I visited a training company that runs electronics courses in schools. Its technicians build their own demonstration kit, and they want us to design and supply a small infrared remote-controlled robot car. They need ten a year.

**Driving**
- It obeys an ordinary 38 kHz television remote from 5 m, with the instructor walking round it.
- It has four speed levels, and the top one gives at least 0.4 m/s on the level.
- It turns round inside a 250 mm circle.
- It runs indoors on dry, smooth floors, crosses 3 mm mat edges and drives up an 8 degree ramp.
- Pupils will throw it from full ahead to full astern. It must stay upright.

**Size and power**
- It travels in a case compartment 190 mm wide, 180 mm long and 80 mm high, with its leads and plugs in place. It weighs 400 g at most.
- It runs on the 9 V block batteries that the instructors already carry (IEC 6LR61, 48.5 x 26.5 x 17.5 mm). One set must last 20 minutes of stop-and-go driving, and must be changed without tools.

**Teaching**
- The controller must be interchangeable with the Uno boards used on the course: 68.6 x 53.3 mm, with a 5.5 x 2.1 mm centre-positive supply jack and a USB type B port.
- Pupils trace the wiring and re-plug it by hand, so it has to stay in view and within reach.
- A switch on the car stops the drive while the controller stays live.

The maker is a small model and electronics workshop. One fitter builds each car by hand, and ten a year doesn't justify moulds.

**Design reasoning**

**Turning in 250 mm**

The turning circle settles the running gear. A steered car with a 100 mm wheelbase and 30 degrees of lock turns its rear axle on a radius of 100 / tan 30 = 173 mm, so it needs a circle of well over 350 mm. Two wheels driven separately, with a ball castor behind, turn the car about the middle of its axle. Its farthest point is then the rear lead loop, about 97 mm out, which sweeps a circle of about 195 mm. There is no steering linkage to make.

I size the drive at the 400 g limit, or 4 N. The ramp needs 4 x sin 8 = 0.56 N, which on 63 mm wheels is 0.009 N m a wheel. Climbing a 3 mm edge from standstill needs more: 2 N on a lever of √(31.5² − 28.5²) = 13.4 mm, or 0.027 N m. A bought 48:1 gear motor of the straight TT type gives 0.02 N m continuously and 0.075 N m stalled at 6 V. With both stalled on one fresh battery I expect about 0.06 N m each. The tyres slip at about 2 N x 0.8 x 31.5 mm = 0.05 N m, so more motor would be wasted. Its 170 rpm unloaded gives 170 / 60 x π x 0.063 = 0.56 m/s.

The wheel overhangs the gearbox. With the whole 4 N on one wheel, the outer shaft bearing sees about 7 N. Over 5.4 x 2.7 mm that is 0.5 MPa, which a plain plastic bearing takes.

**Two batteries, two supplies**

One battery for everything would be simplest. But a part-used block of 7.8 V with 3 ohm inside falls to about 5.2 V when one 6 ohm motor stalls. The controller's regulator needs over 6 V, so it loses its 5 V supply. So the left battery feeds the controller and the right one feeds the motors (left and right are as seen from the front). Both are alkaline.

Straight from 9 V the motors would run half as fast again as rated and ask for 1.5 A at a stall. A step-down converter therefore gives 6.4 V to a DRV8833 dual bridge, which carries 1.5 A a channel and limits each motor to 1 A. An L293D carries only 0.6 A a channel, below the stall current. The stop switch works the converter's enable pin, so a small 0.1 A type is enough and the controller stays live. Each supply has a resettable fuse and a reverse-polarity diode. A clamp array guards the USB data lines.

**Fitting it in the case**

The controller and the driver board could lie one behind the other. That takes 68.6 + 55 = 124 mm, and the 45 mm barrel plug makes 169 mm before the other plug and the lead loops, so it overruns 180 mm. Side by side they need 108 mm, and there are only 93 mm between the brackets' uprights. I stack them, with the driver below. Its switch and input header stand in the strip to the right of the controller, where fingers reach them. The price is that the bridge chip, the motor terminals and the lower end of the ground jumper are hidden.

The batteries can't stand on the deck either: 6.5 mm is left between the driver and each bracket's foot. They lie on edge on top of the gearboxes, held by clear tape, and reach 69.7 mm above the floor.

**Keeping it upright**

The two drives are one assembly, turned half round for the other side, so a single bracket pattern serves both. The left motor points forward and the right one back. That balances the car almost on its axle: I estimate the centre of mass 1.3 mm behind it and 36 mm up. Any braking above 1.3 / 36 = 0.04 g tips the nose down. Turning the left motor aft would move the centre back about 19 g x 76 mm / 345 g = 4 mm, but it needs a second bracket, bent to the other hand. I keep the one pattern and catch the nod with a skid under the front edge.

The skid runs 6.5 mm above the floor and touches at about 11 degrees. Without it the car could go past 20 degrees and land on its loose leads. At the foot of the 8 degree ramp the floor rises about 4.8 mm below the front of its flat underside, so it passes. A blunt front would catch on a 3 mm edge when the nose is down, so a toe slopes up ahead of it at 45 degrees. With the nose down, the slope still reaches about 3.5 mm above the floor.

**Pieces for ten cars**

The chassis is 4 mm plywood, 132 x 72 mm, laser-cut and painted. A cut file needs no tooling, and every hole comes out in place.

The brackets are 1.5 mm DC01 steel, laser-cut, bent once, drilled and zinc-plated. With 4 N on one wheel, the foot at its bolt line carries 4 x 39.5 = 158 N mm on a section modulus of 4.6 mm³, or 34 MPa, which is low for steel. Two tongues on each bracket drop into the chassis and square the axle.

The wheels, the skid and the white sheet between the boards are sintered in PA12, which gives flatted bores, lips and bosses without a mould. The tyres are rings cut from rubber tube. Both boards are FR4, etched and soldered in the shop.

The gear motors, castor, snaps, plugs, jumpers, receiver and fasteners are bought. The receiver lies at the front and faces up, so it isn't aimed at any one side as the instructor walks round. The jumpers behind it stand taller and may shade it. An arm of the white sheet carries it by its body, on a foam pad. If its three jumpers held it, they would have to be taped together, and pupils could re-plug them only as one.

**Leads and assembly**

Eight push-in jumpers carry the signals, the receiver's supply and the common ground. Each motor's leads wind twice round its can under tape, so a tug doesn't reach the solder tags. The left pair crosses on the deck ahead of the driver, where the skid's lip keeps it from slipping off the edge. Under the chassis it would be out of sight.

The castor and skid go on first. Each gear motor is bolted to its bracket, with a plastic-safe threadlocker because the nuts bear on ABS, and the bracket is bolted to the deck. The wheels push on and take one screw each. Four screws come up through the chassis and are locked by spacers as studs. The driver, with the ground jumper already plugged in, drops over them and is clamped by 10 mm standoffs, then the rest is wired. The white sheet screws down on the standoffs, and the controller sticks to it on foam pads. Jumpers, receiver, batteries and plugs follow. To reach the motor terminals later, the fitter has to peel off the receiver and the controller and unscrew the sheet.

**Check against the brief**

- Width: met, 170 mm over the wheels.
- Length: met, about 157 mm over the lead loops.
- Height: met, about 72 mm over the jumper arches.
- Mass: I budgeted 300 g, but the pieces add up to about 345 g. Met on paper, to be weighed.
- Top speed: met on paper, 0.56 m/s unloaded and little less on a level floor.
- Four levels: met on paper, as four pulse widths that the controller's program has to set.
- Turning circle: met, about 195 mm.
- Ramp: the climb is met on paper. Coming down nose first, the centre of mass passes ahead of the wheels' contact and the car rides on its skid. How it steers and brakes like that has to be tested.
- Mat edges: met on paper at full power. The lowest level alone gives about 0.015 N m from standstill, short of the 0.027 N m, so the controller's program has to start every level with a short burst at full power: even a part-used block, which leaves each motor about 3.5 V at a start, then gives 0.075 x 3.5 / 6 = 0.044 N m. How long the burst must last has to be tested. Once under way at the lowest level, the car gets no more burst and may stop at an edge, so the program also has to repeat the burst as it drives; how often is to be tested. If it brakes just before an edge, the lowered skid has to ride up on its toe; the slope has to be tested.
- Full ahead to full astern: to be tested. At 11 degrees the centre is still about 0.4 mm behind the axle, so the car should fall back, but only just. The 1.3 mm behind this is an estimate, and an error of 0.4 mm would leave the nose down: the centre has to be measured, and the left battery set farther back if it falls short.
- Remote at 5 m: to be tested from all sides. If the jumpers do shade the receiver, the sheet's arm must carry it clear of them.
- Twenty minutes a set: to be tested. At 0.4 A it takes 0.13 Ah of a nominal 0.55 Ah.
- Battery change without tools: met, but the tape is renewed each time.
- Uno interchange: met for outline, jack and USB port. A swap needs fresh foam pads, the receiver's too, because its leads reach over the controller.
- Wiring in view and reach: met for the barrel plugs and seven of the eight jumpers. Missed for the ground jumper's lower end, the motor terminals and the bridge chip, which lie under the controller. The left motor's leads pass below the controller's front edge, and are traced from the front. The driver must be laid out anew, with the bridge chip, the ground pin and hand-plugged motor connectors in the open strip beside the input header; whether the board has to grow for that is to be worked out.
- Stop switch: met. It sits ahead of the axle, so a firm press tips the car onto its skid.
- Both wheels held: on a fresh block the 1.6 A draw trips the motor fuse, and the car waits until it cools. A part-used one gives only 2 x 3.5 / 6 = 1.2 A, and the fuse is sure to trip only at 1.5 A. I have to choose a lower-rated fuse that still bears the starts.
- Ten a year without moulds: met.

I haven't yet drawn the driver's new layout into the model that follows, and I'm holding its release for that.

design.py (build123d, millimetres) builds the pieces and their assembly, and ends with product, the parts list, where each made piece names the folder of its shop programs. Its other words: bodies: what moves as one, the first standing still; joins: how the copies of a body hold; joints: a tree, each at 0 in the pose drawn; holds_by: the pair that keeps a setting, or hand, or load; couples: gears, screws, belts and cables; rolls: how it runs on the floor; cables: drawn only; order: each copy with the way it comes from, and how far; show: about six seconds of the product at work; along: threaded on before the wire is fixed; in_place: wound, tied or threaded where it sits; yearly: how many are made in a year; spec: the ratings, loads, sizes and flows of such a product; drives: what moves each axis. Part 1 of 2:

FILE: design.py
"""Infrared remote-controlled robot car: two gear motors, two 9 V batteries and two stacked boards on a plywood chassis."""

import math

from build123d import *


# The axle runs along x; the car travels toward -y, receiver first. Right and left are as seen from the front.
WHEEL_D = 63
AXLE_Z = WHEEL_D / 2
DRIVE_X = 58  # from the middle of the car to each gearbox's seam
M3_CLEAR = 3.4
M3_CLOSE = 3.2
M3_SNUG = 3.1
NUT_H = 2.4
HEX_FLATS = 5.5  # M3 nuts and standoffs
M3_HEAD = (5.6, 2.4)
FOOT_SCREW_L, DRIVER_SCREW_L, CASTOR_SCREW_L = 20, 14, 8
WASHER_D, WASHER_T = 7, 0.5  # captive, under the M3 heads that bear on the plywood
PILOT_D = 2.3  # for tapping screws of 2.9
PLAY = 0.2  # sliding fits in printed pieces
LEAD_IN = 0.3

# Chassis
CHASSIS_L = 132
CHASSIS_W = 72
CHASSIS_T = 4
CHASSIS_Y = 4  # its middle, beyond the axle
CHASSIS_NEAR = CHASSIS_Y - CHASSIS_W / 2
CHASSIS_CORNER = 1
CLEARANCE = 13.5  # above the floor
DECK_Z = CLEARANCE + CHASSIS_T
SPARE_HOLES = [(38, -2), (38, -16)]
SPARE_D = 3
LIGHTENING_AT, LIGHTENING_D = (-6.5, 6), 28  # under the driver, between its screws

# The gear motor is bought whole, with its moulded case and gears. In a drive, x points at the motor and z at the wheel.
# Its gear train, 30/10 x 36/9 x 30/15 x 30/15 = 48:1
GEAR_PLAY = 0.05  # running fits and end float
MODULE = 0.5
PRESSURE_ANGLE = 20
BACKLASH = 0.06  # off each gear's teeth
PINION_TEETH = 10
CROWN_TEETH = 30
CROWN_PINION_TEETH = 9
FIRST_TEETH = 36
SMALL_TEETH = 15  # the pinions of both compound gears
LARGE_TEETH = 30  # the second compound gear and the output gear
CROWN_SHIFT = 0.25  # on the crown's pinion, and off its mate
CENTRES = MODULE * (SMALL_TEETH + LARGE_TEETH) / 2
PIN_D = 2
PIN_L = 18  # the crown gear's pin stands in both halves
PIN_Z = -8.5
OUTPUT_PIN_L = 22  # fast in the output gear; it runs in the inner half, and its end takes the wheel's thrust
OUTPUT_PIN_Z = PIN_Z + GEAR_PLAY
GEAR_BORE = PIN_D + GEAR_PLAY
PINION_L = 4.5
PINION_Z = 3.5  # from the motor's face
CROWN_BACK, CROWN_WEB, CROWN_ROOT, CROWN_TIP = -5.2, -3.6, -3.15, -2.1
CROWN_RIM = (7.4, 8.5)  # radii of the face teeth
CROWN_PINION_TOP = 1.2
CROWN_HUB_D = 3.4
FIRST_Z = (-1.6, 1, 5.5)  # wheel from, wheel to, pinion to
SECOND_Z = (3.5, 5.3, 8.3)
OUTPUT_Z = (5.7, 8.3)
OUTPUT_COLLAR_D = 7

# Output shaft of the TT gear motor standard: 5.4 across, 3.7 over two flats
SHAFT_D = 5.4
SHAFT_FLATS = 3.7
SHAFT_END = 23.5
FLATS_L = 8.8
SHAFT_PILOT_D, SHAFT_PILOT_DEEP = 1.3, 8  # for the wheel screw

# Gearbox
BOX_H = 23
BOX_W = 20
BOX_NOSE = -BOX_H / 2
BOX_CORNER = 4.5
BOX_EDGE = 0.5
BOX_WALL = 1.5
BOX_INSIDE = BOX_W / 2 - BOX_WALL
MOTOR_X = 25.5  # the motor's face, where the box ends and the sleeve begins
SLEEVE_D = 23.4
SLEEVE_L = 9.5
GEAR_ROOM_END = 16
CROWN_ROOM_R = 9.2
PINION_ROOM_D = 7
MOUNT_X, MOUNT_PITCH = 20.5, 17.5  # TT gear motor standard
LOCATOR_X, LOCATOR_D, LOCATOR_H = 11, 4, 2  # its locating peg, TT gear motor standard
LUG_X, LUG_W, LUG_T, LUG_HOLE = -14.3, 5.4, 3, 3  # its front lug, TT gear motor standard
CASE_SCREWS = [(23, -5.3), (23, 5.3)]
CASE_SCREW_D, CASE_SCREW_L, CASE_HEAD = 2, 14, (3.8, 1.5)
PEGS = [(-8.2, -8.2), (-8.2, 8.2)]
PEG_D, PEG_H, PEG_BOSS_D = 1.8, 2, 3.8
PIN_BOSS_D = 4.2
PIN_BOSSES = [(0, FIRST_Z[0] - GEAR_PLAY, GEAR_BORE), (CENTRES, CROWN_BACK - GEAR_PLAY, PIN_D)]  # x, top and bore; the gears bear on them
PLINTH_D, PLINTH_TOP = 8, -5.8  # stiffens the tall boss, below the crown gear
PIN_GUIDE_DEEP = 1.2
JOURNAL_D = SHAFT_D + GEAR_PLAY
JOURNAL_BOSS_D = 8
BOSS_H = 1.2
KEY_D, KEY_H = 2, 1  # pegs that enter the can's side holes

# Motor, round toy size 140: its face lies on z = 0 and its shaft points to +z
CAN_D = 21
CAN_L = 20
CAN_WALL = 0.6
CAN_BOSS_D, CAN_BOSS_H = 6.15, 1.6
CAN_KEY_Z = -5
BUSH_D, BUSH_L = 4.8, 2.2
CAP_L = 5
CAP_EDGE = 2
CAP_BOSS_D, CAP_BOSS_H = 10, 2
CAP_SPIGOT_L = 1.5
CAP_ROOM_D, CAP_FLOOR = 16, 1.5
NOTCH_W, NOTCH_DEEP = 3.2, 1.3
NOTCH_ANGLES = (30, 90, 150, 270)
ROTOR_SHAFT_D = 2
ROTOR_SHAFT_Z = (-27.8, 8)
ROTOR_PLAY = 0.05
CORE_D, CORE_Z = 14, (-14, -5)
POLES, POLE_W, SHOE_T, SLOT_W = 3, 2, 1, 1.8
COIL_R, COIL_T = (2.2, 5.1), 1.4
COMMUTATOR_D, COMMUTATOR_Z = 4, (-23.2, -17)
MAGNET_GAP, MAGNET_ARC, MAGNET_Z = 0.3, 120, (-15.5, -3.5)
BRUSH_T, BRUSH_W, BRUSH_Z = 0.2, 2, -22
TAG_X, TAG_Y = -12.5, 3.5

# Wheel, from the tyre's inner side
WHEEL_Z = 15  # from the gearbox's seam
WHEEL_W = 12
RIM_D = 55.5
RIM_T = 1.5
TYRE_STRETCH = 1.5  # the tyre is drawn as cut; on the rim it grows by about 1 across
WEB_Z, WEB_T = 5, 2
HUB_D = 10.5
HUB_Z = 1
HUB_FLOOR = 1.7
HUB_GRIP = 0.04  # the bore is this much tighter than the shaft over the flats; its round sides have play, so the hub gives and goes on by hand
HUB_SCREW_D, HUB_RECESS_D = 2, 4.5
WINDOWS, WINDOW_R, WINDOW_ANGLE, WINDOW_CORNER = 3, (8, 22), 64, 3.5
WHEEL_TURNS = (48, 72)

# Motor bracket: the foot lies on z = 0, the face for the gearbox on x = 0
BRACKET_T = 1.5
BRACKET_BEND = 0.8
BRACKET_H = 26
BRACKET_FOOT = 14
BRACKET_Y = (-1.5, MOTOR_X)  # the upright
BRACKET_CORNER = 2.5
# The upright ends in two tongues, which stand in holes of the chassis and square the axle
TONGUE_W, TONGUE_L, TONGUE_CORNER, TONGUE_HOLE = 2.5, 3.5, 0.6, 3
TONGUES = [(-BRACKET_T / 2, BRACKET_Y[0] + TONGUE_W / 2), (-BRACKET_T / 2, BRACKET_Y[1] - TONGUE_W / 2)]
RELIEF_W, BEND_TOP = BRACKET_T, BRACKET_BEND + BRACKET_T  # a relief lies between each tongue and the bend
FOOT_Y = (BRACKET_Y[0] + TONGUE_W + RELIEF_W, BRACKET_Y[1] - TONGUE_W - RELIEF_W)
FOOT_HOLES = [(-8.5, 7), (-8.5, 17)]
LOCATOR_HOLE, LOCATOR_AT = 4.1, (LOCATOR_X, AXLE_Z - DECK_Z)
UPRIGHT_HOLES = [(MOUNT_X, AXLE_Z - DECK_Z + side * MOUNT_PITCH / 2) for side in (-1, 1)]
BRACKET_X = DRIVE_X - BOX_W / 2

# Ball castor under the far edge
CASTOR_Y = 33
CASTOR_BALL = 12
CASTOR_CUP_D, CASTOR_CUP_H = 14.5, 9.5
CASTOR_NOSE = (1.2, 2.5)  # across and high: the cone that rides up an edge
CASTOR_PITCH = 20
CASTOR_FLANGE = (27, 9, 3)
CASTOR_HOLES = [(side * CASTOR_PITCH / 2, CASTOR_Y) for side in (-1, 1)]

# Skid under the near edge, below the ribbed plug. The batteries and motors balance the car almost on its axle, so it nods 11 degrees onto
# the skid when it brakes. The skid passes over floor edges of 6.4 and the foot of a 10 degree ramp, and leaves the wheels on the floor
SKID_X, SKID_W = -4, 8
SKID_Y = (-41, -13)
SKID_GAP = 6.5  # above the floor
SKID_H = CLEARANCE - SKID_GAP
SKID_NOSE, SKID_TAIL, SKID_EDGE = 2, 4, 1
SKID_TOE = 5  # long and high: the slope that rides up a floor edge when the nose is down
SKID_LIP = 6  # lies against the chassis's edge, keeps the skid straight, and keeps the left motor's leads on the deck
SKID_SCREW_Y = -22

# 9 V battery, IEC 6LR61, and its snap: the battery stands on z = 0
BATTERY_W, BATTERY_D, BATTERY_CASE, BATTERY_H = 26.5, 17.5, 46.2, 48.5
BATTERY_CORNER = 2.5
JACKET_T, JACKET_LIP, JACKET_ROLL = 0.4, 1.7, 0.8
JACKET_SEAM = 0.3
STUD_PITCH, STUD_D, STUD_SOCKET_D = 12.7, 5.8, 8.4
RIVET_D, RIVET_HOLE, RIVET_L = 3, 2.97, 1.5  # the studs' shanks
SNAP_L, SNAP_W, SNAP_T = 26, 16.5, 3.2
SNAP_TAB_W, SNAP_TAB_Y = 7, 12.5
SNAP_RIM_W, SNAP_RIM_T = 0.8, 0.6  # the welded edge of its two skins
SNAP_GAP = 0.2
BATTERY_ENDS = (31.5, 35)  # from the axle to the foot of the right and the left battery
BATTERY_Z = AXLE_Z + BOX_H / 2 + BATTERY_W / 2

# Tape
TAPE_T = 0.15
TAPE_W = 12
TAPE_X = 3.5  # from the axle
TAPE_LEGS = (3.5, 4.5)  # where its inner and outer ends lie above the axle
WRAP_R = 13.8  # over the wound motor leads
WRAP_X = (33, 35.2, 37, 46.5)
WRAP_SLIT = 7
# The right battery's leads are soldered to the plug's. Each joint has a wrap of its own, and lies beside the other lead's whole insulation.
SPLICE_AT, SPLICE_WAY = (22.5, -40, 21), (-3, -5, 1)
SPLICE_L, SPLICE_STAGGER, SPLICE_PITCH = 9, 11, 2
SPLICE_BORE, SPLICE_TURNS = 1.5, 3
PAD_W, PAD_T = 12, 2  # double-sided foam tape

# Boards. A part's place is (x, y, angle) of its pin 1.
PCB_T = 1.6
PITCH = 2.54
TAIL = 3.2  # clipped leads, below a board's top
LEAD_HOLE = 1
DIP_HOLE = 0.8
DRIVER_W = 55
DRIVER_CORNER = 1
SPACER_H, STANDOFF_H = 4, 10  # tapped hexagons below and above the driver
DRIVER_Z = DECK_Z + SPACER_H
DRIVER_HOLES = [(x, y) for x in (-22, 9) for y in (-6, 18)]
DRIVER_JACK = (-8, -14.3, 90)
LEFT_TERMINAL = (6, -15.5, 0)
RIGHT_TERMINAL = (0.5, 19, 180)
INPUT_HEADER = (23, 17, 0)
GROUND_HEADER = (-21, 6, 180)
BRIDGE = (8, 5.5, 0)  # its middle
BULK_CAPACITOR = (-14.5, 17, 0)
SWITCH = (19, -15.5, 0)
RED_LAMP = (-22, -21, 0)

# Arduino Uno standard: outline, mounting holes and edge sockets
UNO_OUTLINE = [(0, 0), (66, 0), (66, 2.5), (68.6, 5.1), (68.6, 37.9), (66, 40.4), (66, 51.8), (64.5, 53.3), (0, 53.3)]
UNO_HOLES = [(14, 2.5), (15.3, 50.7), (66.1, 7.6), (66.1, 35.5)]
UNO_MIDDLE = (33, 26.65)
POWER_SOCKET = (27.94, 2.54, 90)
ANALOG_SOCKET = (50.8, 2.54, 90)
LOW_SOCKET = (63.5, 50.8, -90)  # D0 to D7
HIGH_SOCKET = (41.66, 50.8, -90)  # D8 to SCL
CONTROLLER_JACK = (11.8, 7.6, 0)
USB = (8.7, 37.75, 180)
USB_TVS = (13, 45.6, 0)  # the middle of the TVS array beside the socket
PROGRAM_HEADER = (63.6, 30.5, 0)
SUPPLY_HEADER = (4, 28, 0)
PROCESSOR = (62.9, 20.2, -90)
CRYSTAL = (45, 26, 90)
GREEN_LAMP = (59, 36.5, 90)
CONTROLLER_AT = (-11.5, -2)
CONTROLLER_SKEW = 7
UNO = Pos(*CONTROLLER_AT) * Rot(0, 0, -90 - CONTROLLER_SKEW) * Pos(-UNO_MIDDLE[0], -UNO_MIDDLE[1])

# White sheet between the boards, in the controller's x and y
SHEET_T = 1.5
SHEET_OUTLINE = [(5, 2), (55, 2), (55, 26), (67, 26), (67, 52.5), (5, 52.5)]
SHEET_CORNER = 1
SEAT_D, SEAT_H = 9, 2.5  # four bosses, which lie on the standoffs
SKIRT_BORE, SKIRT_H = 6.6, 1.5  # they reach down round the standoffs' corners
RECESS_D, RECESS_DEEP = 6.2, 2.6  # for the screws' heads
PAD_PLACES = [(23.5, 13), (21, 40), (36, 29), (52, 41)]

# Parts on the boards
TALL = 11  # jacks, terminals, USB socket and bulk capacitor
JACK_W, JACK_FRONT, JACK_BACK, JACK_BLOCK, JACK_AXIS = 9, -13.7, 0.8, 3.5, 6.5
JACK_MOUTH, JACK_PIN = 6.4, 2
JACK_TABS = [(0, 0, 90), (-6, 0, 90), (-3, -4.7, 0)]
JACK_SLOT = (3, 1)
USB_X, USB_Y, USB_W = (-1.3, 15), -1.25, 12  # USB type B
USB_MOUTH, USB_TONGUE, USB_DEEP = (8.45, 7.8), (5.6, 3.2), 9
USB_BEADS = (4, 7.5)
USB_PINS = [(0, 0), (0, -2.5), (2, -2.5), (2, 0)]
USB_LEGS = [(4.71, 4.77), (4.71, -7.27)]
USB_PIN_HOLE, USB_LEG_HOLE = 0.92, 2.33
POST = 0.64  # square pins of 2.54 mm headers
POST_OUT = 6
GRIP = 0.06  # sprung contacts are this much narrower than their pins
CONTACT = POST - GRIP
BAR = 2.5
SOCKET_H = 8.5
ANGLED_BAR_X = 1.5
DIP_ROW, DIP_W, DIP_T, DIP_SOCKET_W, DIP_SOCKET_H, DIP_LIFT = 7.62, 6.6, 3.3, 10, 4, 0.5
DIP_LEAD = (0.3, 0.5)
BRIDGE_BODY, BRIDGE_PINS, BRIDGE_PITCH, BRIDGE_SPAN = (4.4, 5, 1.1), 16, 0.65, 6.4  # HTSSOP-16
CRYSTAL_PITCH, CRYSTAL_L, CRYSTAL_W, CRYSTAL_H = 4.88, 11, 4.6, 3.6
TERMINAL_PITCH, TERMINAL_D, TERMINAL_HOLE, TERMINAL_WIRE_Z = 5, 7.6, 1.3, 3.5
CAPACITOR_D, CAPACITOR_PITCH = 6.3, 2.5
SWITCH_W, SWITCH_H, SWITCH_STEM, SWITCH_OUT = 7.5, 7, 3.6, 11.5
SWITCH_PINS = [(x, y) for y in (0, -6) for x in (0, 2.5, 5)]
SWITCH_MIDDLE = (2.5, -3)
SWITCH_TRAVEL = (-1, 1.5)  # pressed home and released, from latched on
SMALL_HOLE = 0.9
LAMP_D, LAMP_H = 3, 5.2
CHIP_LAMP = (3.2, 1.6, 1.1)
SHEET_Z = DRIVER_Z + PCB_T + STANDOFF_H + SEAT_H
CONTROLLER_Z = SHEET_Z + SHEET_T + PAD_T

# Barrel plugs, 5.5 x 2.1, centre positive: z runs from the jack's face to the leads
BARREL_D, BARREL_L = 5.5, 9
BARREL_BORE = JACK_PIN - 0.01
SHELL_COLLAR = (9.5, 0.5, 4)  # diameter, from, to
SHELL_THREAD_D = 7
SHELL_GRIP = (11, 9, 26)
SHELL_TAIL_D, SHELL_L = 7, 45
SHELL_FLUTES = 8
RIBBED_D, RIBBED_GRIP_L, RIBBED_TAIL_D = 10.4, 15, 6.5
RIBS, RIB_PITCH, RIB_T, RIB_BEND = 6, 2.4, 1.5, 24  # the tail bends through RIB_BEND degrees
PLUG_BORE = 3.6

# Jumpers and the TSOP1738 receiver, whose leads run along -x
JUMPER_L = 14
JUMPER_D = 1.6
LEAD_D = 1.4
MOTOR_LEAD_D = 1.2
RECEIVER_L, RECEIVER_W, RECEIVER_T = 12.5, 10, 4.2
LENS_R = 2.6
LENS_H = 5.8
RECEIVER_LEADS = 11
RECEIVER_AT = (7, -38)  # the sockets' mouths
RECEIVER_TURN = -70
RECEIVER_MIDDLE = RECEIVER_LEADS + RECEIVER_L / 2  # of its body, from the mouths
RECEIVER_PAD = (9, 6, PAD_T)  # sticky on both faces; between the receiver's body and the white sheet's arm
RECEIVER_Z = CONTROLLER_Z + PCB_T + SOCKET_H + PLAY + BAR / 2
ARM_START, ARM_T = -14, 3  # the white sheet's arm runs below the receiver, from here behind the mouths

UP = (Align.CENTER, Align.CENTER, Align.MIN)
DOWN = (Align.CENTER, Align.CENTER, Align.MAX)


def polar(radius, angle):
    return radius * math.cos(angle), radius * math.sin(angle)


def involute(angle):
    return math.tan(angle) - angle


def half_tooth(teeth, radius, shift=0):
    """Half the angle that a spur tooth spans at this radius."""
    pitch_r, alpha = MODULE * teeth / 2, math.radians(PRESSURE_ANGLE)
    thick = MODULE * (math.pi / 2 + 2 * shift * math.tan(alpha)) - BACKLASH
    return thick / (2 * pitch_r) + involute(alpha) - involute(math.acos(min(pitch_r * math.cos(alpha) / radius, 1)))


def tip_diameter(teeth, shift=0):
    return MODULE * (teeth + 2 + 2 * shift)


def spur(teeth, z, shift=0):
    """The outline of an involute gear at height z, with a tooth on +x."""
    tip = tip_diameter(teeth, shift) / 2
    root = tip - 2.25 * MODULE
    foot = max(root, MODULE * teeth / 2 * math.cos(math.radians(PRESSURE_ANGLE)))
    flank = [(r, half_tooth(teeth, r, shift)) for r in (foot, (foot + tip) / 2, tip)]
    step, wide = 2 * math.pi / teeth, flank[0][1]
    with BuildSketch(Plane.XY.offset(z)) as outline:
        with BuildLine():
            for at in (k * step for k in range(teeth)):
                for side in (-1, 1):
                    ThreePointArc(*[polar(r, at + side * half) for r, half in flank])
                    if foot > root:
                        Line(polar(root, at + side * wide), polar(foot, at + side * wide))
                ThreePointArc(*[polar(tip, at + side * flank[2][1]) for side in (-1, 0, 1)])
                ThreePointArc(polar(root, at + wide), polar(root, at + step / 2), polar(root, at + step - wide))
        make_face()
    return outline.sketch


def crown_section(radius):
    """A face tooth across this radius: the rack that the motor's pinion rolls on there."""
    rolling = radius * PINION_TEETH / CROWN_TEETH
    slope = math.tan(math.acos(MODULE * PINION_TEETH / 2 * math.cos(math.radians(PRESSURE_ANGLE)) / rolling))
    half = math.pi * radius / CROWN_TEETH - rolling * half_tooth(PINION_TEETH, rolling) - BACKLASH
    root, tip = (half - slope * (z + rolling) for z in (CROWN_ROOT, CROWN_TIP))
    with BuildSketch(Plane.YZ.offset(radius)) as section:
        Polygon((-root, CROWN_WEB), (root, CROWN_WEB), (root, CROWN_ROOT), (tip, CROWN_TIP), (-tip, CROWN_TIP), (-root, CROWN_ROOT), align=None)
    return section.sketch


def double_flat(z, play, grip):
    """A bore for the output shaft, with its flats toward +y and -y."""
    with BuildSketch(Plane.XY.offset(z)) as section:
        Circle((SHAFT_D + play) / 2)
        Rectangle(2 * SHAFT_D, SHAFT_FLATS - grip, mode=Mode.INTERSECT)
    return section.sketch


def row(count, columns=1):
    """The pins of a header or socket, from pin 1 toward -y."""
    return [(c * PITCH, -k * PITCH) for k in range(count) for c in range(columns)]


def dip(count):
    return [(x, y) for x in (0, DIP_ROW) for _, y in row(count // 2)]


def flat(place):
    return Location((place[0], place[1], 0), (0, 0, place[2]))


# ---------------------------------------------------------------- chassis


def under_brackets(points):
    return [(side * (BRACKET_X + x), side * y) for side in (1, -1) for x, y in points]


def chassis_holes():
    return under_brackets(FOOT_HOLES) + CASTOR_HOLES


def make_chassis():
    with BuildPart() as chassis:
        with BuildSketch():
            with Locations((0, CHASSIS_Y)):
                RectangleRounded(CHASSIS_L, CHASSIS_W, CHASSIS_CORNER)
        extrude(amount=CHASSIS_T)
        with Locations(*chassis_holes()):
            Hole(M3_CLEAR / 2)
        with Locations(*DRIVER_HOLES, (SKID_X, SKID_SCREW_Y)):
            Hole(M3_SNUG / 2)
        with Locations(*under_brackets(TONGUES)):
            Hole(TONGUE_HOLE / 2)
        with Locations(*SPARE_HOLES):
            Hole(SPARE_D / 2)
        with Locations(LIGHTENING_AT):
            Hole(LIGHTENING_D / 2)
    return chassis.part


def make_bracket():
    (near, far), (foot_near, foot_far) = BRACKET_Y, FOOT_Y
    with BuildPart() as bracket:
        with BuildSketch(Plane.XZ.offset(-foot_near)) as angle:
            Polygon((-BRACKET_FOOT, 0), (0, 0), (0, BRACKET_H), (-BRACKET_T, BRACKET_H), (-BRACKET_T, BRACKET_T), (-BRACKET_FOOT, BRACKET_T), align=None)
            fillet(angle.vertices().sort_by_distance((-BRACKET_T, BRACKET_T, 0))[0], BRACKET_BEND)
            fillet(angle.vertices().sort_by_distance((0, 0, 0))[0], BRACKET_BEND + BRACKET_T)
        extrude(amount=foot_near - foot_far)
        fillet(bracket.edges().filter_by(Axis.Z).group_by(Axis.X)[0], BRACKET_CORNER)
        with Locations(*FOOT_HOLES):
            Hole(M3_CLEAR / 2)
        with BuildSketch(Plane.YZ) as upright:
            Polygon((near, -TONGUE_L), (near + TONGUE_W, -TONGUE_L), (near + TONGUE_W, BEND_TOP), (far - TONGUE_W, BEND_TOP), (far - TONGUE_W, -TONGUE_L),
                    (far, -TONGUE_L), (far, BRACKET_H), (near, BRACKET_H), align=None)
            fillet(upright.vertices().group_by(Axis.Y)[-1], BRACKET_CORNER)
            fillet(upright.vertices().group_by(Axis.Y)[0], TONGUE_CORNER)
            with Locations((foot_near - RELIEF_W / 2, BEND_TOP), (foot_far + RELIEF_W / 2, BEND_TOP)):
                Circle(RELIEF_W / 2, mode=Mode.SUBTRACT)
        extrude(amount=-BRACKET_T)
        with BuildSketch(Plane.YZ):
            with Locations(*UPRIGHT_HOLES):
                Circle(M3_SNUG / 2)
            with Locations(LOCATOR_AT):
                Circle(LOCATOR_HOLE / 2)
        extrude(amount=-BRACKET_T, mode=Mode.SUBTRACT)
    return bracket.part


def make_skid():
    nose, tail = SKID_Y
    with BuildPart() as skid:
        with BuildSketch(Plane.YZ) as side:
            Polygon((nose, SKID_TOE - SKID_H), (nose + SKID_TOE, -SKID_H), (tail - SKID_TAIL, -SKID_H), (tail, SKID_TAIL - SKID_H), (tail, 0),
                    (CHASSIS_NEAR, 0), (CHASSIS_NEAR, SKID_LIP), (nose, SKID_LIP), align=None)
            fillet(side.vertices().group_by(Axis.X)[0], SKID_NOSE)
        extrude(amount=SKID_W / 2, both=True)
        flanks = skid.edges().group_by(Axis.X)
        fillet((flanks[0] + flanks[-1]).filter_by(lambda edge: edge.center().Z < -SKID_TAIL or edge.center().Y < nose + SKID_NOSE), SKID_EDGE)
        with Locations((0, SKID_SCREW_Y)):
            CounterSinkHole(PILOT_D / 2, PILOT_D / 2 + LEAD_IN, SKID_H, 90)
    return skid.part


def make_castor_cup():
    long, wide, thick = CASTOR_FLANGE
    with BuildPart() as cup:
        with BuildSketch():
            SlotOverall(long, wide)
        extrude(amount=-thick)
        with BuildSketch(Plane.XZ):
            Polygon((0, -CASTOR_CUP_H), (CASTOR_CUP_D / 2 - CASTOR_NOSE[0], -CASTOR_CUP_H), (CASTOR_CUP_D / 2, CASTOR_NOSE[1] - CASTOR_CUP_H),
                    (CASTOR_CUP_D / 2, 0), (0, 0), align=None)
        revolve()
        with Locations((0, 0, CASTOR_BALL / 2 - CLEARANCE)):
            Sphere(CASTOR_BALL / 2 + 0.03, mode=Mode.SUBTRACT)
        with GridLocations(CASTOR_PITCH, 0, 2, 1):
            Hole(1.5, thick)
    return cup.part


def make_castor_ball():
    with BuildPart() as ball:
        Sphere(CASTOR_BALL / 2)
    return ball.part


# ---------------------------------------------------------------- gearbox


def gearbox_half(side):
    """What both halves share: the shell on that side of the seam, with half of the motor's sleeve."""
    with BuildPart() as half:
        with BuildSketch() as outline:
            with Locations((BOX_NOSE, 0)):
                Rectangle(MOTOR_X - BOX_NOSE, BOX_H, align=(Align.MIN, Align.CENTER))
            fillet(outline.vertices().group_by(Axis.X)[0], BOX_CORNER)
        extrude(amount=side * BOX_W / 2)
        face = half.faces().sort_by(Axis.Z)[-1 if side > 0 else 0]
        fillet(face.edges().sort_by(Axis.X)[:-1], BOX_EDGE)
        with BuildSketch():  # front lug
            with Locations((LUG_X, 0)):
                Circle(LUG_W / 2)
                Rectangle(BOX_NOSE - LUG_X, LUG_W, align=(Align.MIN, Align.CENTER))
                Circle(LUG_HOLE / 2, mode=Mode.SUBTRACT)
        extrude(amount=side * LUG_T / 2)
        with BuildSketch(Plane.YZ.offset(MOTOR_X)):  # sleeve, which the case screws close on the can
            Circle(SLEEVE_D / 2)
            Circle(CAN_D / 2, mode=Mode.SUBTRACT)
            with Locations((0, side * SLEEVE_D / 2)):
                Rectangle(BOX_H, SLEEVE_D, mode=Mode.INTERSECT)
        extrude(amount=SLEEVE_L)
        with Locations((MOTOR_X - CAN_KEY_Z, 0, side * CAN_D / 2)):
            Cylinder(KEY_D / 2, 2 * KEY_H)
        with BuildSketch() as room:  # room for the gears
            with Locations((BOX_NOSE + BOX_WALL, 0)):
                Rectangle(GEAR_ROOM_END - BOX_NOSE - BOX_WALL, BOX_H - 2 * BOX_WALL, align=(Align.MIN, Align.CENTER))
            with Locations((CENTRES, 0)):
                Circle(CROWN_ROOM_R)
            with Locations(*[(x - PEG_BOSS_D / 2, y + math.copysign(PEG_BOSS_D / 2, y)) for x, y in PEGS]):
                RectangleRounded(2 * PEG_BOSS_D, 2 * PEG_BOSS_D, PEG_BOSS_D / 2, mode=Mode.SUBTRACT)
        extrude(amount=side * BOX_INSIDE, mode=Mode.SUBTRACT)
        with BuildSketch(Plane.YZ.offset(MOTOR_X)):  # centres the motor by its boss
            Circle(CAN_BOSS_D / 2)
        extrude(amount=-CAN_BOSS_H, mode=Mode.SUBTRACT)
        with BuildSketch(Plane.YZ.offset(GEAR_ROOM_END)):  # room for its pinion
            Circle(PINION_ROOM_D / 2)
        extrude(amount=MOTOR_X - CAN_BOSS_H - GEAR_ROOM_END, mode=Mode.SUBTRACT)
        with Locations((MOUNT_X, -MOUNT_PITCH / 2), (MOUNT_X, MOUNT_PITCH / 2)):
            Hole(M3_SNUG / 2)
    return half.part


def make_inner_half():
    shell = gearbox_half(-1)
    with BuildPart() as half:
        add(shell)
        with Locations((0, 0, PIN_Z)):
            Cylinder(PLINTH_D / 2, PLINTH_TOP - PIN_Z, align=UP)
        for x, top, bore in PIN_BOSSES:
            with Locations((x, 0, PIN_Z)):
                Cylinder(PIN_BOSS_D / 2, top - PIN_Z, align=UP)
            with Locations((x, 0, top)):
                CounterSinkHole(bore / 2, bore / 2 + LEAD_IN, top - PIN_Z, 90)
        with Locations(*PEGS):
            Cylinder(PEG_D / 2, PEG_H, align=UP)
        with Locations((LOCATOR_X, 0, -BOX_W / 2)):
            Cylinder(LOCATOR_D / 2, LOCATOR_H, align=DOWN)
        chamfer(half.edges().group_by(Axis.Z)[0] + half.edges().filter_by_position(Axis.Z, PEG_H, PEG_H), LEAD_IN)
        with Locations(*CASE_SCREWS):
            Hole(CASE_SCREW_D / 2, BOX_INSIDE)
    return half.part


def make_outer_half():
    shell = gearbox_half(1)
    with BuildPart() as half:
        add(shell)
        with Locations((0, 0, BOX_W / 2)):
            Cylinder(JOURNAL_BOSS_D / 2, BOSS_H, align=UP)
        with Locations((CENTRES, 0, BOX_W / 2)):
            Cylinder(PIN_BOSS_D / 2, BOSS_H, align=UP)
        with Locations(Location((0, 0, BOX_INSIDE), (180, 0, 0))):  # outer bearing of the output shaft
            CounterSinkHole(JOURNAL_D / 2, JOURNAL_D / 2 + LEAD_IN, BOX_WALL + BOSS_H, 90)
        with Locations(Location((CENTRES, 0, BOX_INSIDE), (180, 0, 0))):
            CounterSinkHole(PIN_D / 2, PIN_D / 2 + LEAD_IN, PIN_GUIDE_DEEP, 90)
        with Locations(*PEGS):
            Cylinder(PEG_D / 2, PEG_H + LEAD_IN, align=UP, mode=Mode.SUBTRACT)
        with Locations(*[(x, y, BOX_W / 2) for x, y in CASE_SCREWS]):
            CounterBoreHole((CASE_SCREW_D + PLAY) / 2, (CASE_HEAD[0] + PLAY) / 2, CASE_HEAD[1] + PLAY, BOX_W / 2)
    return half.part


def make_pinion():
    teeth = spur(PINION_TEETH, 0)
    with BuildPart() as pinion:
        extrude(teeth, amount=PINION_L)
        with Locations(Location((0, 0, 0), (180, 0, 0))):
            CounterSinkHole(ROTOR_SHAFT_D / 2, ROTOR_SHAFT_D / 2 + LEAD_IN, PINION_L, 90)
    return pinion.part


def make_crown_gear():
    inner, outer = CROWN_RIM
    teeth = spur(CROWN_PINION_TEETH, CROWN_WEB, CROWN_SHIFT)
    sections = [crown_section(inner), crown_section(outer)]
    with BuildPart() as tooth:
        loft(sections, ruled=True)
    with BuildPart() as crown:
        with BuildSketch(Plane.XZ):
            rim = outer + PLAY
            Polygon((0, CROWN_BACK), (rim, CROWN_BACK), (rim, CROWN_ROOT), (inner - PLAY, CROWN_ROOT), (inner - PLAY, CROWN_WEB), (0, CROWN_WEB), align=None)
        revolve()
        with PolarLocations(0, CROWN_TEETH):
            add(tooth.part)
        extrude(teeth, amount=CROWN_PINION_TOP - CROWN_WEB)
        with Locations((0, 0, CROWN_PINION_TOP)):  # holds the second compound gear above the motor's pinion
            Cylinder(CROWN_HUB_D / 2, SECOND_Z[0] - GEAR_PLAY - CROWN_PINION_TOP, align=UP)
        with Locations(Location((0, 0, CROWN_BACK), (180, 0, 0))):
            CounterSinkHole(GEAR_BORE / 2, GEAR_BORE / 2 + LEAD_IN, SECOND_Z[0] - CROWN_BACK, 90)
    return crown.part


def compound_gear(teeth, heights, shift=0):
    low, middle, high = heights
    wheel, pinion = spur(teeth, low, shift), spur(SMALL_TEETH, middle)
    with BuildPart() as gear:
        extrude(wheel, amount=middle - low)
        extrude(pinion, amount=high - middle)
        with Locations(Location((0, 0, low), (180, 0, 0))):
            CounterSinkHole(GEAR_BORE / 2, GEAR_BORE / 2 + LEAD_IN, high - low, 90)
    return gear.part


def make_first_gear():
    return compound_gear(FIRST_TEETH, FIRST_Z, -CROWN_SHIFT)


def make_second_gear():
    return compound_gear(LARGE_TEETH, SECOND_Z)


def make_output_gear():
    low, high = OUTPUT_Z
    teeth = spur(LARGE_TEETH, low)
    with BuildPart() as gear:
        extrude(teeth, amount=high - low)
        with Locations((0, 0, high)):
            Cylinder(OUTPUT_COLLAR_D / 2, BOX_INSIDE - GEAR_PLAY - high, align=UP)
            Cylinder(SHAFT_D / 2, SHAFT_END - high, align=UP)
        chamfer(gear.edges().group_by(Axis.Z)[-1], LEAD_IN)
        with Locations(*[(0, side * (SHAFT_FLATS + SHAFT_D) / 2, SHAFT_END) for side in (-1, 1)]):
            Box(SHAFT_D, SHAFT_D, FLATS_L, align=DOWN, mode=Mode.SUBTRACT)
        with Locations(Location((0, 0, low), (180, 0, 0))):
            CounterSinkHole(PIN_D / 2, PIN_D / 2 + LEAD_IN, OUTPUT_PIN_Z + OUTPUT_PIN_L - low, 90)
        with Locations((0, 0, SHAFT_END)):
            Hole(SHAFT_PILOT_D / 2, SHAFT_PILOT_DEEP)
    return gear.part


def make_gear_pin(length):
    with BuildPart() as pin:
        Cylinder(PIN_D / 2, length, align=UP)
        chamfer(pin.edges().filter_by(GeomType.CIRCLE), 0.2)
    return pin.part


# ---------------------------------------------------------------- motor


def make_motor_can():
    with BuildPart() as can:
        Cylinder(CAN_D / 2, CAN_L, align=DOWN)
        fillet(can.edges().group_by(Axis.Z)[-1], CAN_WALL)
        Cylinder(CAN_BOSS_D / 2, CAN_BOSS_H, align=UP)
        with Locations((0, 0, -CAN_WALL)):
            Cylinder(CAN_D / 2 - CAN_WALL, CAN_L, align=DOWN, mode=Mode.SUBTRACT)
        Hole(BUSH_D / 2)
        with Locations(Location((0, 0, CAN_KEY_Z), (0, 90, 0))):
            Hole((KEY_D + PLAY) / 2)
        with Locations((0, 0, -CAN_L)):  # tabs in the end cap's notches
            with PolarLocations(CAN_D / 2 - CAN_WALL / 2, 2, 90):
                Box(CAN_WALL / 2, NOTCH_W - 1, CAP_SPIGOT_L, align=DOWN)
    return can.part


def make_motor_bush():
    with BuildPart() as bush:
        with Locations((0, 0, CAN_BOSS_H)):
            Cylinder(BUSH_D / 2, BUSH_L, align=DOWN)
        Hole((ROTOR_SHAFT_D + ROTOR_PLAY) / 2)
    return bush.part


def make_motor_magnets():
    low, high = MAGNET_Z
    with BuildPart() as magnets:
        with BuildSketch(Plane.XY.offset(low)):
            Circle(CAN_D / 2 - CAN_WALL)
            Circle(CORE_D / 2 + MAGNET_GAP, mode=Mode.SUBTRACT)
            x, y = polar(CAN_D, math.radians(90 - MAGNET_ARC / 2))
            with PolarLocations(0, 2):
                Polygon((0, 0), (x, -y), (x, y), align=None, mode=Mode.SUBTRACT)
        extrude(amount=high - low)
    return magnets.part


def make_motor_brushes():
    """Two leaves that lie on the commutator and end outside the cap as solder tags."""
    touch = (COMMUTATOR_D + BRUSH_T) / 2
    with BuildPart() as brushes:
        with BuildSketch(Plane.XY.offset(BRUSH_Z)):
            with BuildLine():
                FilletPolyline((2, touch), (-2, touch), (-7, TAG_Y), (TAG_X, TAG_Y), radius=2)
            trace(line_width=BRUSH_T)
        extrude(amount=BRUSH_W / 2, both=True)
        with Locations(Location((TAG_X + BRUSH_W / 2, TAG_Y, BRUSH_Z), (90, 0, 0))):
            Cylinder(BRUSH_W / 4, 1, mode=Mode.SUBTRACT)
        mirror(about=Plane.XZ)
    return brushes.part


def make_motor_cap():
    back = -CAN_L - CAP_L
    with BuildPart() as cap:
        with Locations((0, 0, back)):
            Cylinder(CAN_D / 2, CAP_L, align=UP)
            fillet(cap.edges().group_by(Axis.Z)[0], CAP_EDGE)
            Cylinder(CAP_BOSS_D / 2, CAP_BOSS_H, align=DOWN)
            fillet(cap.edges().group_by(Axis.Z)[0], CAP_BOSS_H / 4)
        with Locations((0, 0, -CAN_L)):
            Cylinder(CAN_D / 2 - CAN_WALL, CAP_SPIGOT_L, align=UP)
        with Locations((0, 0, back + CAP_FLOOR)):
            Cylinder(CAP_ROOM_D / 2, CAP_L, align=UP, mode=Mode.SUBTRACT)
        with BuildSketch(Plane.XY.offset(back)):
            with Locations(*[Rot(0, 0, angle) * Pos(CAN_D / 2, 0) for angle in NOTCH_ANGLES]):
                Rectangle(2 * NOTCH_DEEP, NOTCH_W)
        extrude(amount=CAP_L, mode=Mode.SUBTRACT)
        with Locations((-CAN_D / 2, -TAG_Y, BRUSH_Z), (-CAN_D / 2, TAG_Y, BRUSH_Z)):
            Box(CAN_D / 2, BRUSH_T, BRUSH_W, mode=Mode.SUBTRACT)
        Hole((ROTOR_SHAFT_D + ROTOR_PLAY) / 2)
    return cap.part


def make_motor_rotor():
    low, high = CORE_Z
    with BuildPart() as rotor:
        with BuildSketch(Plane.XY.offset(low)):
            Circle(CORE_D / 2)
            Circle(CORE_D / 2 - SHOE_T, mode=Mode.SUBTRACT)
            with PolarLocations(CORE_D / 2, POLES, 180 / POLES):
                Rectangle(4 * SHOE_T, SLOT_W, mode=Mode.SUBTRACT)
            with PolarLocations(0, POLES):
                Rectangle((CORE_D - SHOE_T) / 2, POLE_W, align=(Align.MIN, Align.CENTER))
            Circle(COIL_R[0] - PLAY)
        extrude(amount=high - low)
        with Locations((0, 0, ROTOR_SHAFT_Z[0])):
            Cylinder(ROTOR_SHAFT_D / 2, ROTOR_SHAFT_Z[1] - ROTOR_SHAFT_Z[0], align=UP)
        chamfer(rotor.edges().group_by(Axis.Z)[0] + rotor.edges().group_by(Axis.Z)[-1], LEAD_IN)
        with Locations((0, 0, CAN_BOSS_H - BUSH_L - PLAY)):  # thrust collar
            Cylinder(COMMUTATOR_D / 2, 1, align=DOWN)
    return rotor.part


def make_motor_winding():
    """Three coils and their commutator."""
    low, high = CORE_Z
    with BuildPart() as coil:
        with BuildSketch(Plane.YZ.offset(COIL_R[0])):
            with Locations((0, (low + high) / 2)):
                RectangleRounded(POLE_W + 2 * COIL_T, high - low + 2 * COIL_T, COIL_T)
                Rectangle(POLE_W, high - low, mode=Mode.SUBTRACT)
        extrude(amount=COIL_R[1] - COIL_R[0])
    with BuildPart() as winding:
        with Locations((0, 0, COMMUTATOR_Z[0])):
            Cylinder(COMMUTATOR_D / 2, COMMUTATOR_Z[1] - COMMUTATOR_Z[0], align=UP)
        Hole(ROTOR_SHAFT_D / 2, -COMMUTATOR_Z[0])
        with PolarLocations(0, POLES):
            add(coil.part)
        with Locations((0, 0, COMMUTATOR_Z[1] - 0.5)):  # risers
            with PolarLocations(COIL_R[0], POLES):
                Box(1, 0.8, low - COMMUTATOR_Z[1], align=UP)
    return winding.part


def make_lead_tape():
    """Clear tape over the leads that are wound round the can, in the drive's coordinates."""
    start, rise, full, end = WRAP_X
    inside = [(start, SLEEVE_D / 2), (rise, SLEEVE_D / 2), (full, WRAP_R), (end, WRAP_R)]
    with BuildPart() as tape:
        with BuildSketch():
            Polygon(*inside, *[(x, r + TAPE_T) for x, r in reversed(inside)], align=None)
        revolve(axis=Axis.X)
        with Locations((rise + WRAP_SLIT / 2, 0, -WRAP_R)):  # the leads come out between two turns
            Box(WRAP_SLIT, 2 * WRAP_SLIT, WRAP_R, mode=Mode.SUBTRACT)
        with Locations((start, BOX_H / 2)):  # keeps clear of the battery
            Box(rise - start, WRAP_R, BOX_W, align=(Align.MIN, Align.MIN, Align.CENTER), mode=Mode.SUBTRACT)
    return tape.part


# ---------------------------------------------------------------- wheel


def make_wheel():
    floor = SHAFT_END - WHEEL_Z
    bore = double_flat(HUB_Z, PLAY, HUB_GRIP)
    with BuildPart() as wheel:
        with BuildSketch(Plane.XZ) as section:
            hub, rim = HUB_D / 2, RIM_D / 2 - RIM_T
            Polygon((0, HUB_Z), (hub, HUB_Z), (hub, WEB_Z), (rim, WEB_Z), (rim, 0), (RIM_D / 2, 0), (RIM_D / 2, WHEEL_W), (rim, WHEEL_W),
                    (rim, WEB_Z + WEB_T), (hub, WEB_Z + WEB_T), (hub, WHEEL_W), (0, WHEEL_W), align=None)
            fillet(section.vertices().filter_by_position(Axis.Y, WEB_Z, WEB_Z + WEB_T), 1)
            chamfer(section.vertices().group_by(Axis.X)[-1], LEAD_IN)
        revolve()
        with BuildSketch(mode=Mode.PRIVATE) as window:
            Circle(WINDOW_R[1])
            Circle(WINDOW_R[0], mode=Mode.SUBTRACT)
            x, y = polar(RIM_D, math.radians(WINDOW_ANGLE / 2))
            Polygon((0, 0), (x, -y), (x, y), align=None, mode=Mode.INTERSECT)
            fillet(window.vertices(), WINDOW_CORNER)
        with BuildSketch():
            with PolarLocations(0, WINDOWS):
                add(window.sketch)
        extrude(amount=WHEEL_W, mode=Mode.SUBTRACT)
        extrude(bore, amount=floor - HUB_Z, mode=Mode.SUBTRACT)
        chamfer(wheel.edges().filter_by_position(Axis.Z, HUB_Z, HUB_Z).filter_by(lambda edge: edge.length < 2 * HUB_D), LEAD_IN)
        with Locations((0, 0, WHEEL_W)):
            CounterBoreHole(HUB_SCREW_D / 2, HUB_RECESS_D / 2, WHEEL_W - floor - HUB_FLOOR, WHEEL_W - floor)
    return wheel.part


def make_tyre():
    with BuildPart() as tyre:
        Cylinder(WHEEL_D / 2, WHEEL_W, align=UP)
        Hole((RIM_D - TYRE_STRETCH) / 2)
    return tyre.part


# ---------------------------------------------------------------- batteries


def make_battery_jacket():
    with BuildPart() as jacket:
        with BuildSketch():
            RectangleRounded(BATTERY_W, BATTERY_D, BATTERY_CORNER)
        extrude(amount=BATTERY_CASE)
        fillet(jacket.edges().group_by(Axis.Z)[0] + jacket.edges().group_by(Axis.Z)[-1], JACKET_ROLL)
        with BuildSketch(Plane.XY.offset(JACKET_ROLL)):
            RectangleRounded(BATTERY_W - 2 * JACKET_T, BATTERY_D - 2 * JACKET_T, BATTERY_CORNER - JACKET_T)
        extrude(amount=BATTERY_CASE - 2 * JACKET_ROLL, mode=Mode.SUBTRACT)
        with BuildSketch():
            RectangleRounded(BATTERY_W - 2 * JACKET_LIP, BATTERY_D - 2 * JACKET_LIP, BATTERY_CORNER / 2)
        extrude(amount=BATTERY_CASE, mode=Mode.SUBTRACT)
        with Locations((BATTERY_W / 2, 0, JACKET_ROLL)):  # seam, where the strip's ends meet
            Box(JACKET_SEAM, JACKET_SEAM, BATTERY_CASE - 2 * JACKET_ROLL, align=UP, mode=Mode.SUBTRACT)
    return jacket.part


def make_battery_cells():
    """Six cells between two black end plates."""
    with BuildPart() as cells:
        with BuildSketch(Plane.XY.offset(JACKET_ROLL)):
            RectangleRounded(BATTERY_W - 2 * JACKET_T, BATTERY_D - 2 * JACKET_T, BATTERY_CORNER - JACKET_T)
        extrude(amount=BATTERY_CASE - 2 * JACKET_ROLL)
        with Locations((0, 0, BATTERY_CASE - JACKET_ROLL)):
            with GridLocations(STUD_PITCH, 0, 2, 1):
                Hole(RIVET_HOLE / 2, RIVET_L)
    return cells.part


def press_studs(seat, tip):
    """The stud and the socket of a 9 V terminal pair, riveted to a plate at height seat."""
    toward = math.copysign(1, tip - seat)
    floor = SNAP_GAP if toward < 0 else JACKET_ROLL
    with BuildPart() as pair:
        with BuildSketch(Plane.XY.offset(seat)):
            with Locations((toward * STUD_PITCH / 2, 0)):
                Circle(STUD_D / 2)
            with Locations((-toward * STUD_PITCH / 2, 0)):
                RegularPolygon(STUD_SOCKET_D / 2, 6)
        extrude(amount=tip - seat)
        with BuildSketch(Plane.XY.offset(seat + toward * floor)):
            with Locations((-toward * STUD_PITCH / 2, 0)):
                Circle((STUD_D - GRIP) / 2)
        extrude(amount=tip - seat, mode=Mode.SUBTRACT)
        with BuildSketch(Plane.XY.offset(seat)):
            with GridLocations(STUD_PITCH, 0, 2, 1):
                Circle(RIVET_D / 2)
        extrude(amount=-toward * RIVET_L)
    return pair.part


def make_battery_terminals():
    return press_studs(BATTERY_CASE - JACKET_ROLL, BATTERY_H)


def make_snap_studs():
    return press_studs(BATTERY_H + SNAP_GAP, BATTERY_CASE)


def make_snap_cover():
    with BuildPart() as cover:
        for inset, high in ((0, SNAP_RIM_T), (2 * SNAP_RIM_W, SNAP_T)):
            with BuildSketch(Plane.XY.offset(BATTERY_H + SNAP_GAP)) as outline:
                SlotOverall(SNAP_L - inset, SNAP_W - inset)
                Rectangle(SNAP_TAB_W - inset, SNAP_TAB_Y, align=(Align.CENTER, Align.MIN))
                fillet(outline.vertices().sort_by_distance((0, 0, 0)).filter_by(lambda v: v.Y > 0)[:2], 1)
            extrude(amount=high)
        fillet(cover.faces().sort_by(Axis.Z)[-1].edges().sort_by(Axis.Y)[:-1], SNAP_T / 2)
        with Locations(Location((0, 0, BATTERY_H + SNAP_GAP), (180, 0, 0))):
            with GridLocations(STUD_PITCH, 0, 2, 1):
                Hole(RIVET_HOLE / 2, RIVET_L)
    return cover.part


def make_battery_tape():
    """Over the battery and down onto the bracket and the gearbox, in the drive's coordinates."""
    top, deck = BOX_H / 2 + BATTERY_W, DECK_Z + BRACKET_H - AXLE_Z
    inner, outer = -BOX_W / 2 - BRACKET_T, BOX_W / 2
    with BuildPart() as tape:
        with BuildSketch(Plane.YZ.offset(TAPE_X)) as section:
            for grow, mode in ((TAPE_T, Mode.ADD), (0, Mode.SUBTRACT)):
                with BuildSketch(mode=mode) as loop:
                    Polygon((TAPE_LEGS[0], inner - grow), (deck, inner - grow), (top + grow, -BATTERY_D / 2 - grow), (top + grow, BATTERY_D / 2 + grow),
                            (BOX_H / 2, outer + grow), (TAPE_LEGS[1], outer + grow), align=None)
                    fillet(loop.vertices().group_by(Axis.X)[-1], BATTERY_CORNER - 0.5 + grow)
            Polygon((TAPE_LEGS[0] - 1, inner), (TAPE_LEGS[0] + 1, inner), (TAPE_LEGS[1] + 1, outer), (TAPE_LEGS[1] - 1, outer), align=None, mode=Mode.SUBTRACT)
        extrude(amount=TAPE_W)
    return tape.part


# ---------------------------------------------------------------- boards


def board_holes(parts, jack):
    """Holes for the leads of these parts, (place, pins, diameter) each, and slots for a jack's tabs."""
    with BuildSketch() as holes:
        for place, pins, diameter in parts:
            with Locations(flat(place)):
                with Locations(*pins):
                    Circle(diameter / 2)
        with Locations(flat(jack)):
            with Locations(*map(flat, JACK_TABS)):
                SlotOverall(*JACK_SLOT)
    return holes.sketch


def make_driver_board():
    holes = board_holes([
        (LEFT_TERMINAL, [(0, 0), (TERMINAL_PITCH, 0)], TERMINAL_HOLE), (RIGHT_TERMINAL, [(0, 0), (TERMINAL_PITCH, 0)], TERMINAL_HOLE),
        (INPUT_HEADER, row(4), LEAD_HOLE), (GROUND_HEADER, row(2), LEAD_HOLE),
        (BULK_CAPACITOR, [(0, 0), (CAPACITOR_PITCH, 0)], DIP_HOLE), (SWITCH, SWITCH_PINS, SMALL_HOLE), (RED_LAMP, [(0, 0), (PITCH, 0)], SMALL_HOLE),
    ], DRIVER_JACK)
    with BuildPart() as board:
        with BuildSketch():
            RectangleRounded(DRIVER_W, DRIVER_W, DRIVER_CORNER)
        extrude(amount=PCB_T)
        with Locations(*DRIVER_HOLES):
            Hole(M3_CLOSE / 2)
        extrude(holes, amount=PCB_T, mode=Mode.SUBTRACT)
    return board.part

def make_controller_board():
    holes = board_holes([
        (POWER_SOCKET, row(8), LEAD_HOLE), (ANALOG_SOCKET, row(6), LEAD_HOLE), (LOW_SOCKET, row(8), LEAD_HOLE), (HIGH_SOCKET, row(10), LEAD_HOLE),
        (PROGRAM_HEADER, row(3, 2), LEAD_HOLE), (SUPPLY_HEADER, row(3), LEAD_HOLE), (PROCESSOR, dip(28), DIP_HOLE),
        (CRYSTAL, [(0, 0), (CRYSTAL_PITCH, 0)], DIP_HOLE), (USB, USB_PINS, USB_PIN_HOLE), (USB, USB_LEGS, USB_LEG_HOLE),
    ], CONTROLLER_JACK)
    with BuildPart() as board:
        with BuildSketch():
            Polygon(*UNO_OUTLINE, align=None)
        extrude(amount=PCB_T)
        with Locations(*UNO_HOLES):
            Hole(M3_CLOSE / 2)
        extrude(holes, amount=PCB_T, mode=Mode.SUBTRACT)
    return board.part


def make_white_sheet():
    with BuildPart() as sheet:
        with BuildSketch() as outline:
            Polygon(*SHEET_OUTLINE, align=None)
            fillet(outline.vertices(), SHEET_CORNER)
        extrude(amount=SHEET_T)
        arm = UNO.inverse() * Pos(*RECEIVER_AT) * Rot(0, 0, RECEIVER_TURN)  # carries the receiver by its body
        end = RECEIVER_MIDDLE + RECEIVER_PAD[0] / 2
        with Locations(arm * Pos(end, 0, SHEET_T)):
            Box(end - ARM_START, RECEIVER_PAD[1], ARM_T, align=(Align.MAX, Align.CENTER, Align.MAX))
        with Locations(arm * Pos(RECEIVER_MIDDLE, 0, SHEET_T)):
            Box(RECEIVER_PAD[0], RECEIVER_PAD[1], RECEIVER_Z - RECEIVER_T / 2 - PAD_T - SHEET_Z - SHEET_T, align=UP)
        with Locations(*[(UNO.inverse() * Pos(x, y)).position for x, y in DRIVER_HOLES]):
            Cylinder(SEAT_D / 2, SEAT_H + SKIRT_H, align=DOWN)
            with Locations(Location((0, 0, -SEAT_H - SKIRT_H), (180, 0, 0))):
                CounterSinkHole(SKIRT_BORE / 2, SKIRT_BORE / 2 + LEAD_IN, SKIRT_H, 90)
            with Locations((0, 0, SHEET_T)):
                CounterBoreHole(M3_CLEAR / 2, RECESS_D / 2, RECESS_DEEP, SHEET_T + SEAT_H)
    return sheet.part


def make_tape_pad(long, wide, thick):
    with BuildPart() as pad:
        Box(long, wide, thick, align=UP)
    return pad.part


# ---------------------------------------------------------------- parts on the boards: z = 0 is the board's top


def make_jack_body():
    with BuildPart() as body:
        with BuildSketch(Plane.YZ.offset(JACK_FRONT)):
            Rectangle(JACK_W, TALL, align=(Align.CENTER, Align.MIN))
        extrude(amount=JACK_BLOCK)
        with BuildSketch(Plane.YZ.offset(JACK_FRONT)):
            Rectangle(JACK_W, JACK_AXIS, align=(Align.CENTER, Align.MIN))
            with Locations((0, JACK_AXIS)):
                Circle(JACK_W / 2 - 0.4)
        extrude(amount=JACK_BACK - JACK_FRONT)
        with Locations(Location((JACK_FRONT, 0, JACK_AXIS), (0, -90, 0))):
            Hole(JACK_MOUTH / 2, BARREL_L + 0.5)
    return body.part


def make_jack_contacts():
    with BuildPart() as contacts:
        with Locations(Location((JACK_FRONT + 1, 0, JACK_AXIS), (0, 90, 0))):
            Cylinder(JACK_PIN / 2, BARREL_L - 0.5, align=UP)
        chamfer(contacts.edges().group_by(Axis.X)[0], LEAD_IN)
        with Locations(*map(flat, JACK_TABS)):
            Box(JACK_SLOT[0] - 0.6, JACK_SLOT[1] - 0.3, TAIL, align=DOWN)
    return contacts.part


def make_usb_shell():
    back, front = USB_X
    with BuildPart() as shell:
        with Locations((back, USB_Y)):
            Box(front - back, USB_W, TALL, align=(Align.MIN, Align.CENTER, Align.MIN))
        fillet(shell.edges().filter_by(Axis.X).group_by(Axis.Z)[-1], 0.6)
        with BuildSketch(Plane.YZ.offset(front)):
            with Locations((USB_Y, TALL / 2)):
                Rectangle(USB_W - 1, TALL - 1)
        extrude(amount=back - front + 0.5, mode=Mode.SUBTRACT)
        with Locations((back + 3, USB_Y, TALL)):  # seam of the folded back
            Box(0.4, USB_W, 0.4, mode=Mode.SUBTRACT)
        with Locations(*[(back, USB_Y, z) for z in USB_BEADS]):  # beads across the back
            Box(0.4, USB_W / 3, 0.6, mode=Mode.SUBTRACT)
        with Locations(*[(x, y, 1) for x, y in USB_LEGS]):
            Box(2, 0.6, TAIL + 1, align=DOWN)
        with Locations(*USB_PINS):
            Cylinder(USB_PIN_HOLE / 2 - 0.1, TAIL, align=DOWN)
    return shell.part


def make_usb_insert():
    back, front = USB_X
    with BuildPart() as insert:
        with BuildSketch(Plane.YZ.offset(front)):
            with Locations((USB_Y, TALL / 2)):
                Rectangle(USB_W - 1, TALL - 1)
        extrude(amount=back - front + 0.5)
        with BuildSketch(Plane.YZ.offset(front)) as mouth:
            with Locations((USB_Y, TALL / 2)):
                Rectangle(*USB_MOUTH)
                chamfer(mouth.vertices().group_by(Axis.Y)[-1], 1.5)
                Rectangle(*USB_TONGUE, mode=Mode.SUBTRACT)
        extrude(amount=-USB_DEEP, mode=Mode.SUBTRACT)
    return insert.part


def make_socket(count):
    with BuildPart() as socket:
        with Locations((0, -(count - 1) * PITCH / 2)):
            Box(BAR, count * PITCH, SOCKET_H, align=UP)
        with Locations(*[(x, y, SOCKET_H) for x, y in row(count)]):
            Box(CONTACT, CONTACT, POST_OUT + 0.5, align=DOWN, mode=Mode.SUBTRACT)
        with BuildSketch(Plane.XY.offset(SOCKET_H)):
            with Locations(*row(count)):
                Rectangle(POST + 0.9, POST + 0.9)
        extrude(amount=-0.5, taper=45, mode=Mode.SUBTRACT)
        with Locations(*row(count)):
            Box(POST, POST, TAIL, align=DOWN)
    return socket.part


def make_header_bar(count, columns=1):
    with BuildPart() as bar:
        with BuildSketch() as outline:
            with Locations(((columns - 1) * PITCH / 2, -(count - 1) * PITCH / 2)):
                Rectangle(columns * PITCH, count * PITCH)
            chamfer(outline.vertices(), 0.4)
            with Locations(*row(count, columns)):
                Rectangle(CONTACT, CONTACT, mode=Mode.SUBTRACT)
        extrude(amount=BAR)
    return bar.part


def make_header_pins(count, columns=1):
    with BuildPart() as pins:
        with Locations(*[(x, y, -TAIL) for x, y in row(count, columns)]):
            Box(POST, POST, TAIL + BAR + POST_OUT, align=UP)
    return pins.part


def make_angled_bar():
    with BuildPart() as bar:
        with BuildSketch(Plane.YZ.offset(ANGLED_BAR_X)):
            with Locations((-PITCH / 2, PITCH / 2)):
                Rectangle(2 * PITCH, PITCH)
            with Locations(*[(y, PITCH / 2) for _, y in row(2)]):
                Rectangle(POST, POST, mode=Mode.SUBTRACT)
        extrude(amount=BAR)
    return bar.part


def make_angled_pins():
    with BuildPart() as pins:
        with Locations(*[(-POST / 2, y, (PITCH + POST) / 2) for _, y in row(2)]):
            Box(POST, POST, TAIL + (PITCH + POST) / 2, align=(Align.MIN, Align.CENTER, Align.MAX))
            Box(POST / 2 + ANGLED_BAR_X + BAR + POST_OUT, POST, POST, align=(Align.MIN, Align.CENTER, Align.MAX))
    return pins.part


def make_shunt():
    with BuildPart() as shunt:
        with Locations((0, -PITCH / 2)):
            Box(BAR, 2 * PITCH, POST_OUT + 0.5, align=UP)
        with Locations(*row(2)):
            Box(CONTACT, CONTACT, POST_OUT + 0.2, align=UP, mode=Mode.SUBTRACT)
    return shunt.part


def make_chip_socket(count):
    long = count // 2 * PITCH
    with BuildPart() as socket:
        with Locations((DIP_ROW / 2, (PITCH - long) / 2)):
            Box(DIP_SOCKET_W, long, DIP_SOCKET_H, align=UP)
            Box(DIP_ROW / 2, long - 2 * PITCH, DIP_SOCKET_H, align=UP, mode=Mode.SUBTRACT)
        with Locations(*[(x, y, DIP_SOCKET_H) for x, y in dip(count)]):
            Box(DIP_LEAD[0] - GRIP, DIP_LEAD[1], DIP_SOCKET_H - 1, align=DOWN, mode=Mode.SUBTRACT)
        with Locations(*dip(count)):
            Box(0.5, 0.5, TAIL, align=DOWN)
    return socket.part


def make_chip(count):
    long = count // 2 * PITCH
    with BuildPart() as chip:
        with Locations((DIP_ROW / 2, (PITCH - long) / 2, DIP_SOCKET_H + DIP_LIFT)):
            Box(DIP_W, long - 0.8, DIP_T, align=UP)
        chamfer(chip.faces().sort_by(Axis.Z)[-1].edges(), 0.3)
        with Locations((DIP_ROW / 2, PITCH / 2 - 0.4, DIP_SOCKET_H + DIP_LIFT + DIP_T)):  # marks pin 1
            Hole(1, 0.8)
    return chip.part


def make_chip_leads(count):
    shoulder, reach = DIP_LIFT + DIP_T / 2, (DIP_ROW - DIP_W) / 2
    with BuildPart() as lead:
        Box(0.3, 1.4, shoulder, align=UP)
        Box(*DIP_LEAD, DIP_SOCKET_H - 1.2, align=DOWN)
        with Locations((0, 0, shoulder)):
            Box(reach, 1.4, 0.3, align=(Align.MIN, Align.CENTER, Align.MAX))
    with BuildPart() as leads:
        with Locations(*[Location((x, y, DIP_SOCKET_H), (0, 0, 180 if x else 0)) for x, y in dip(count)]):
            add(lead.part)
    return leads.part
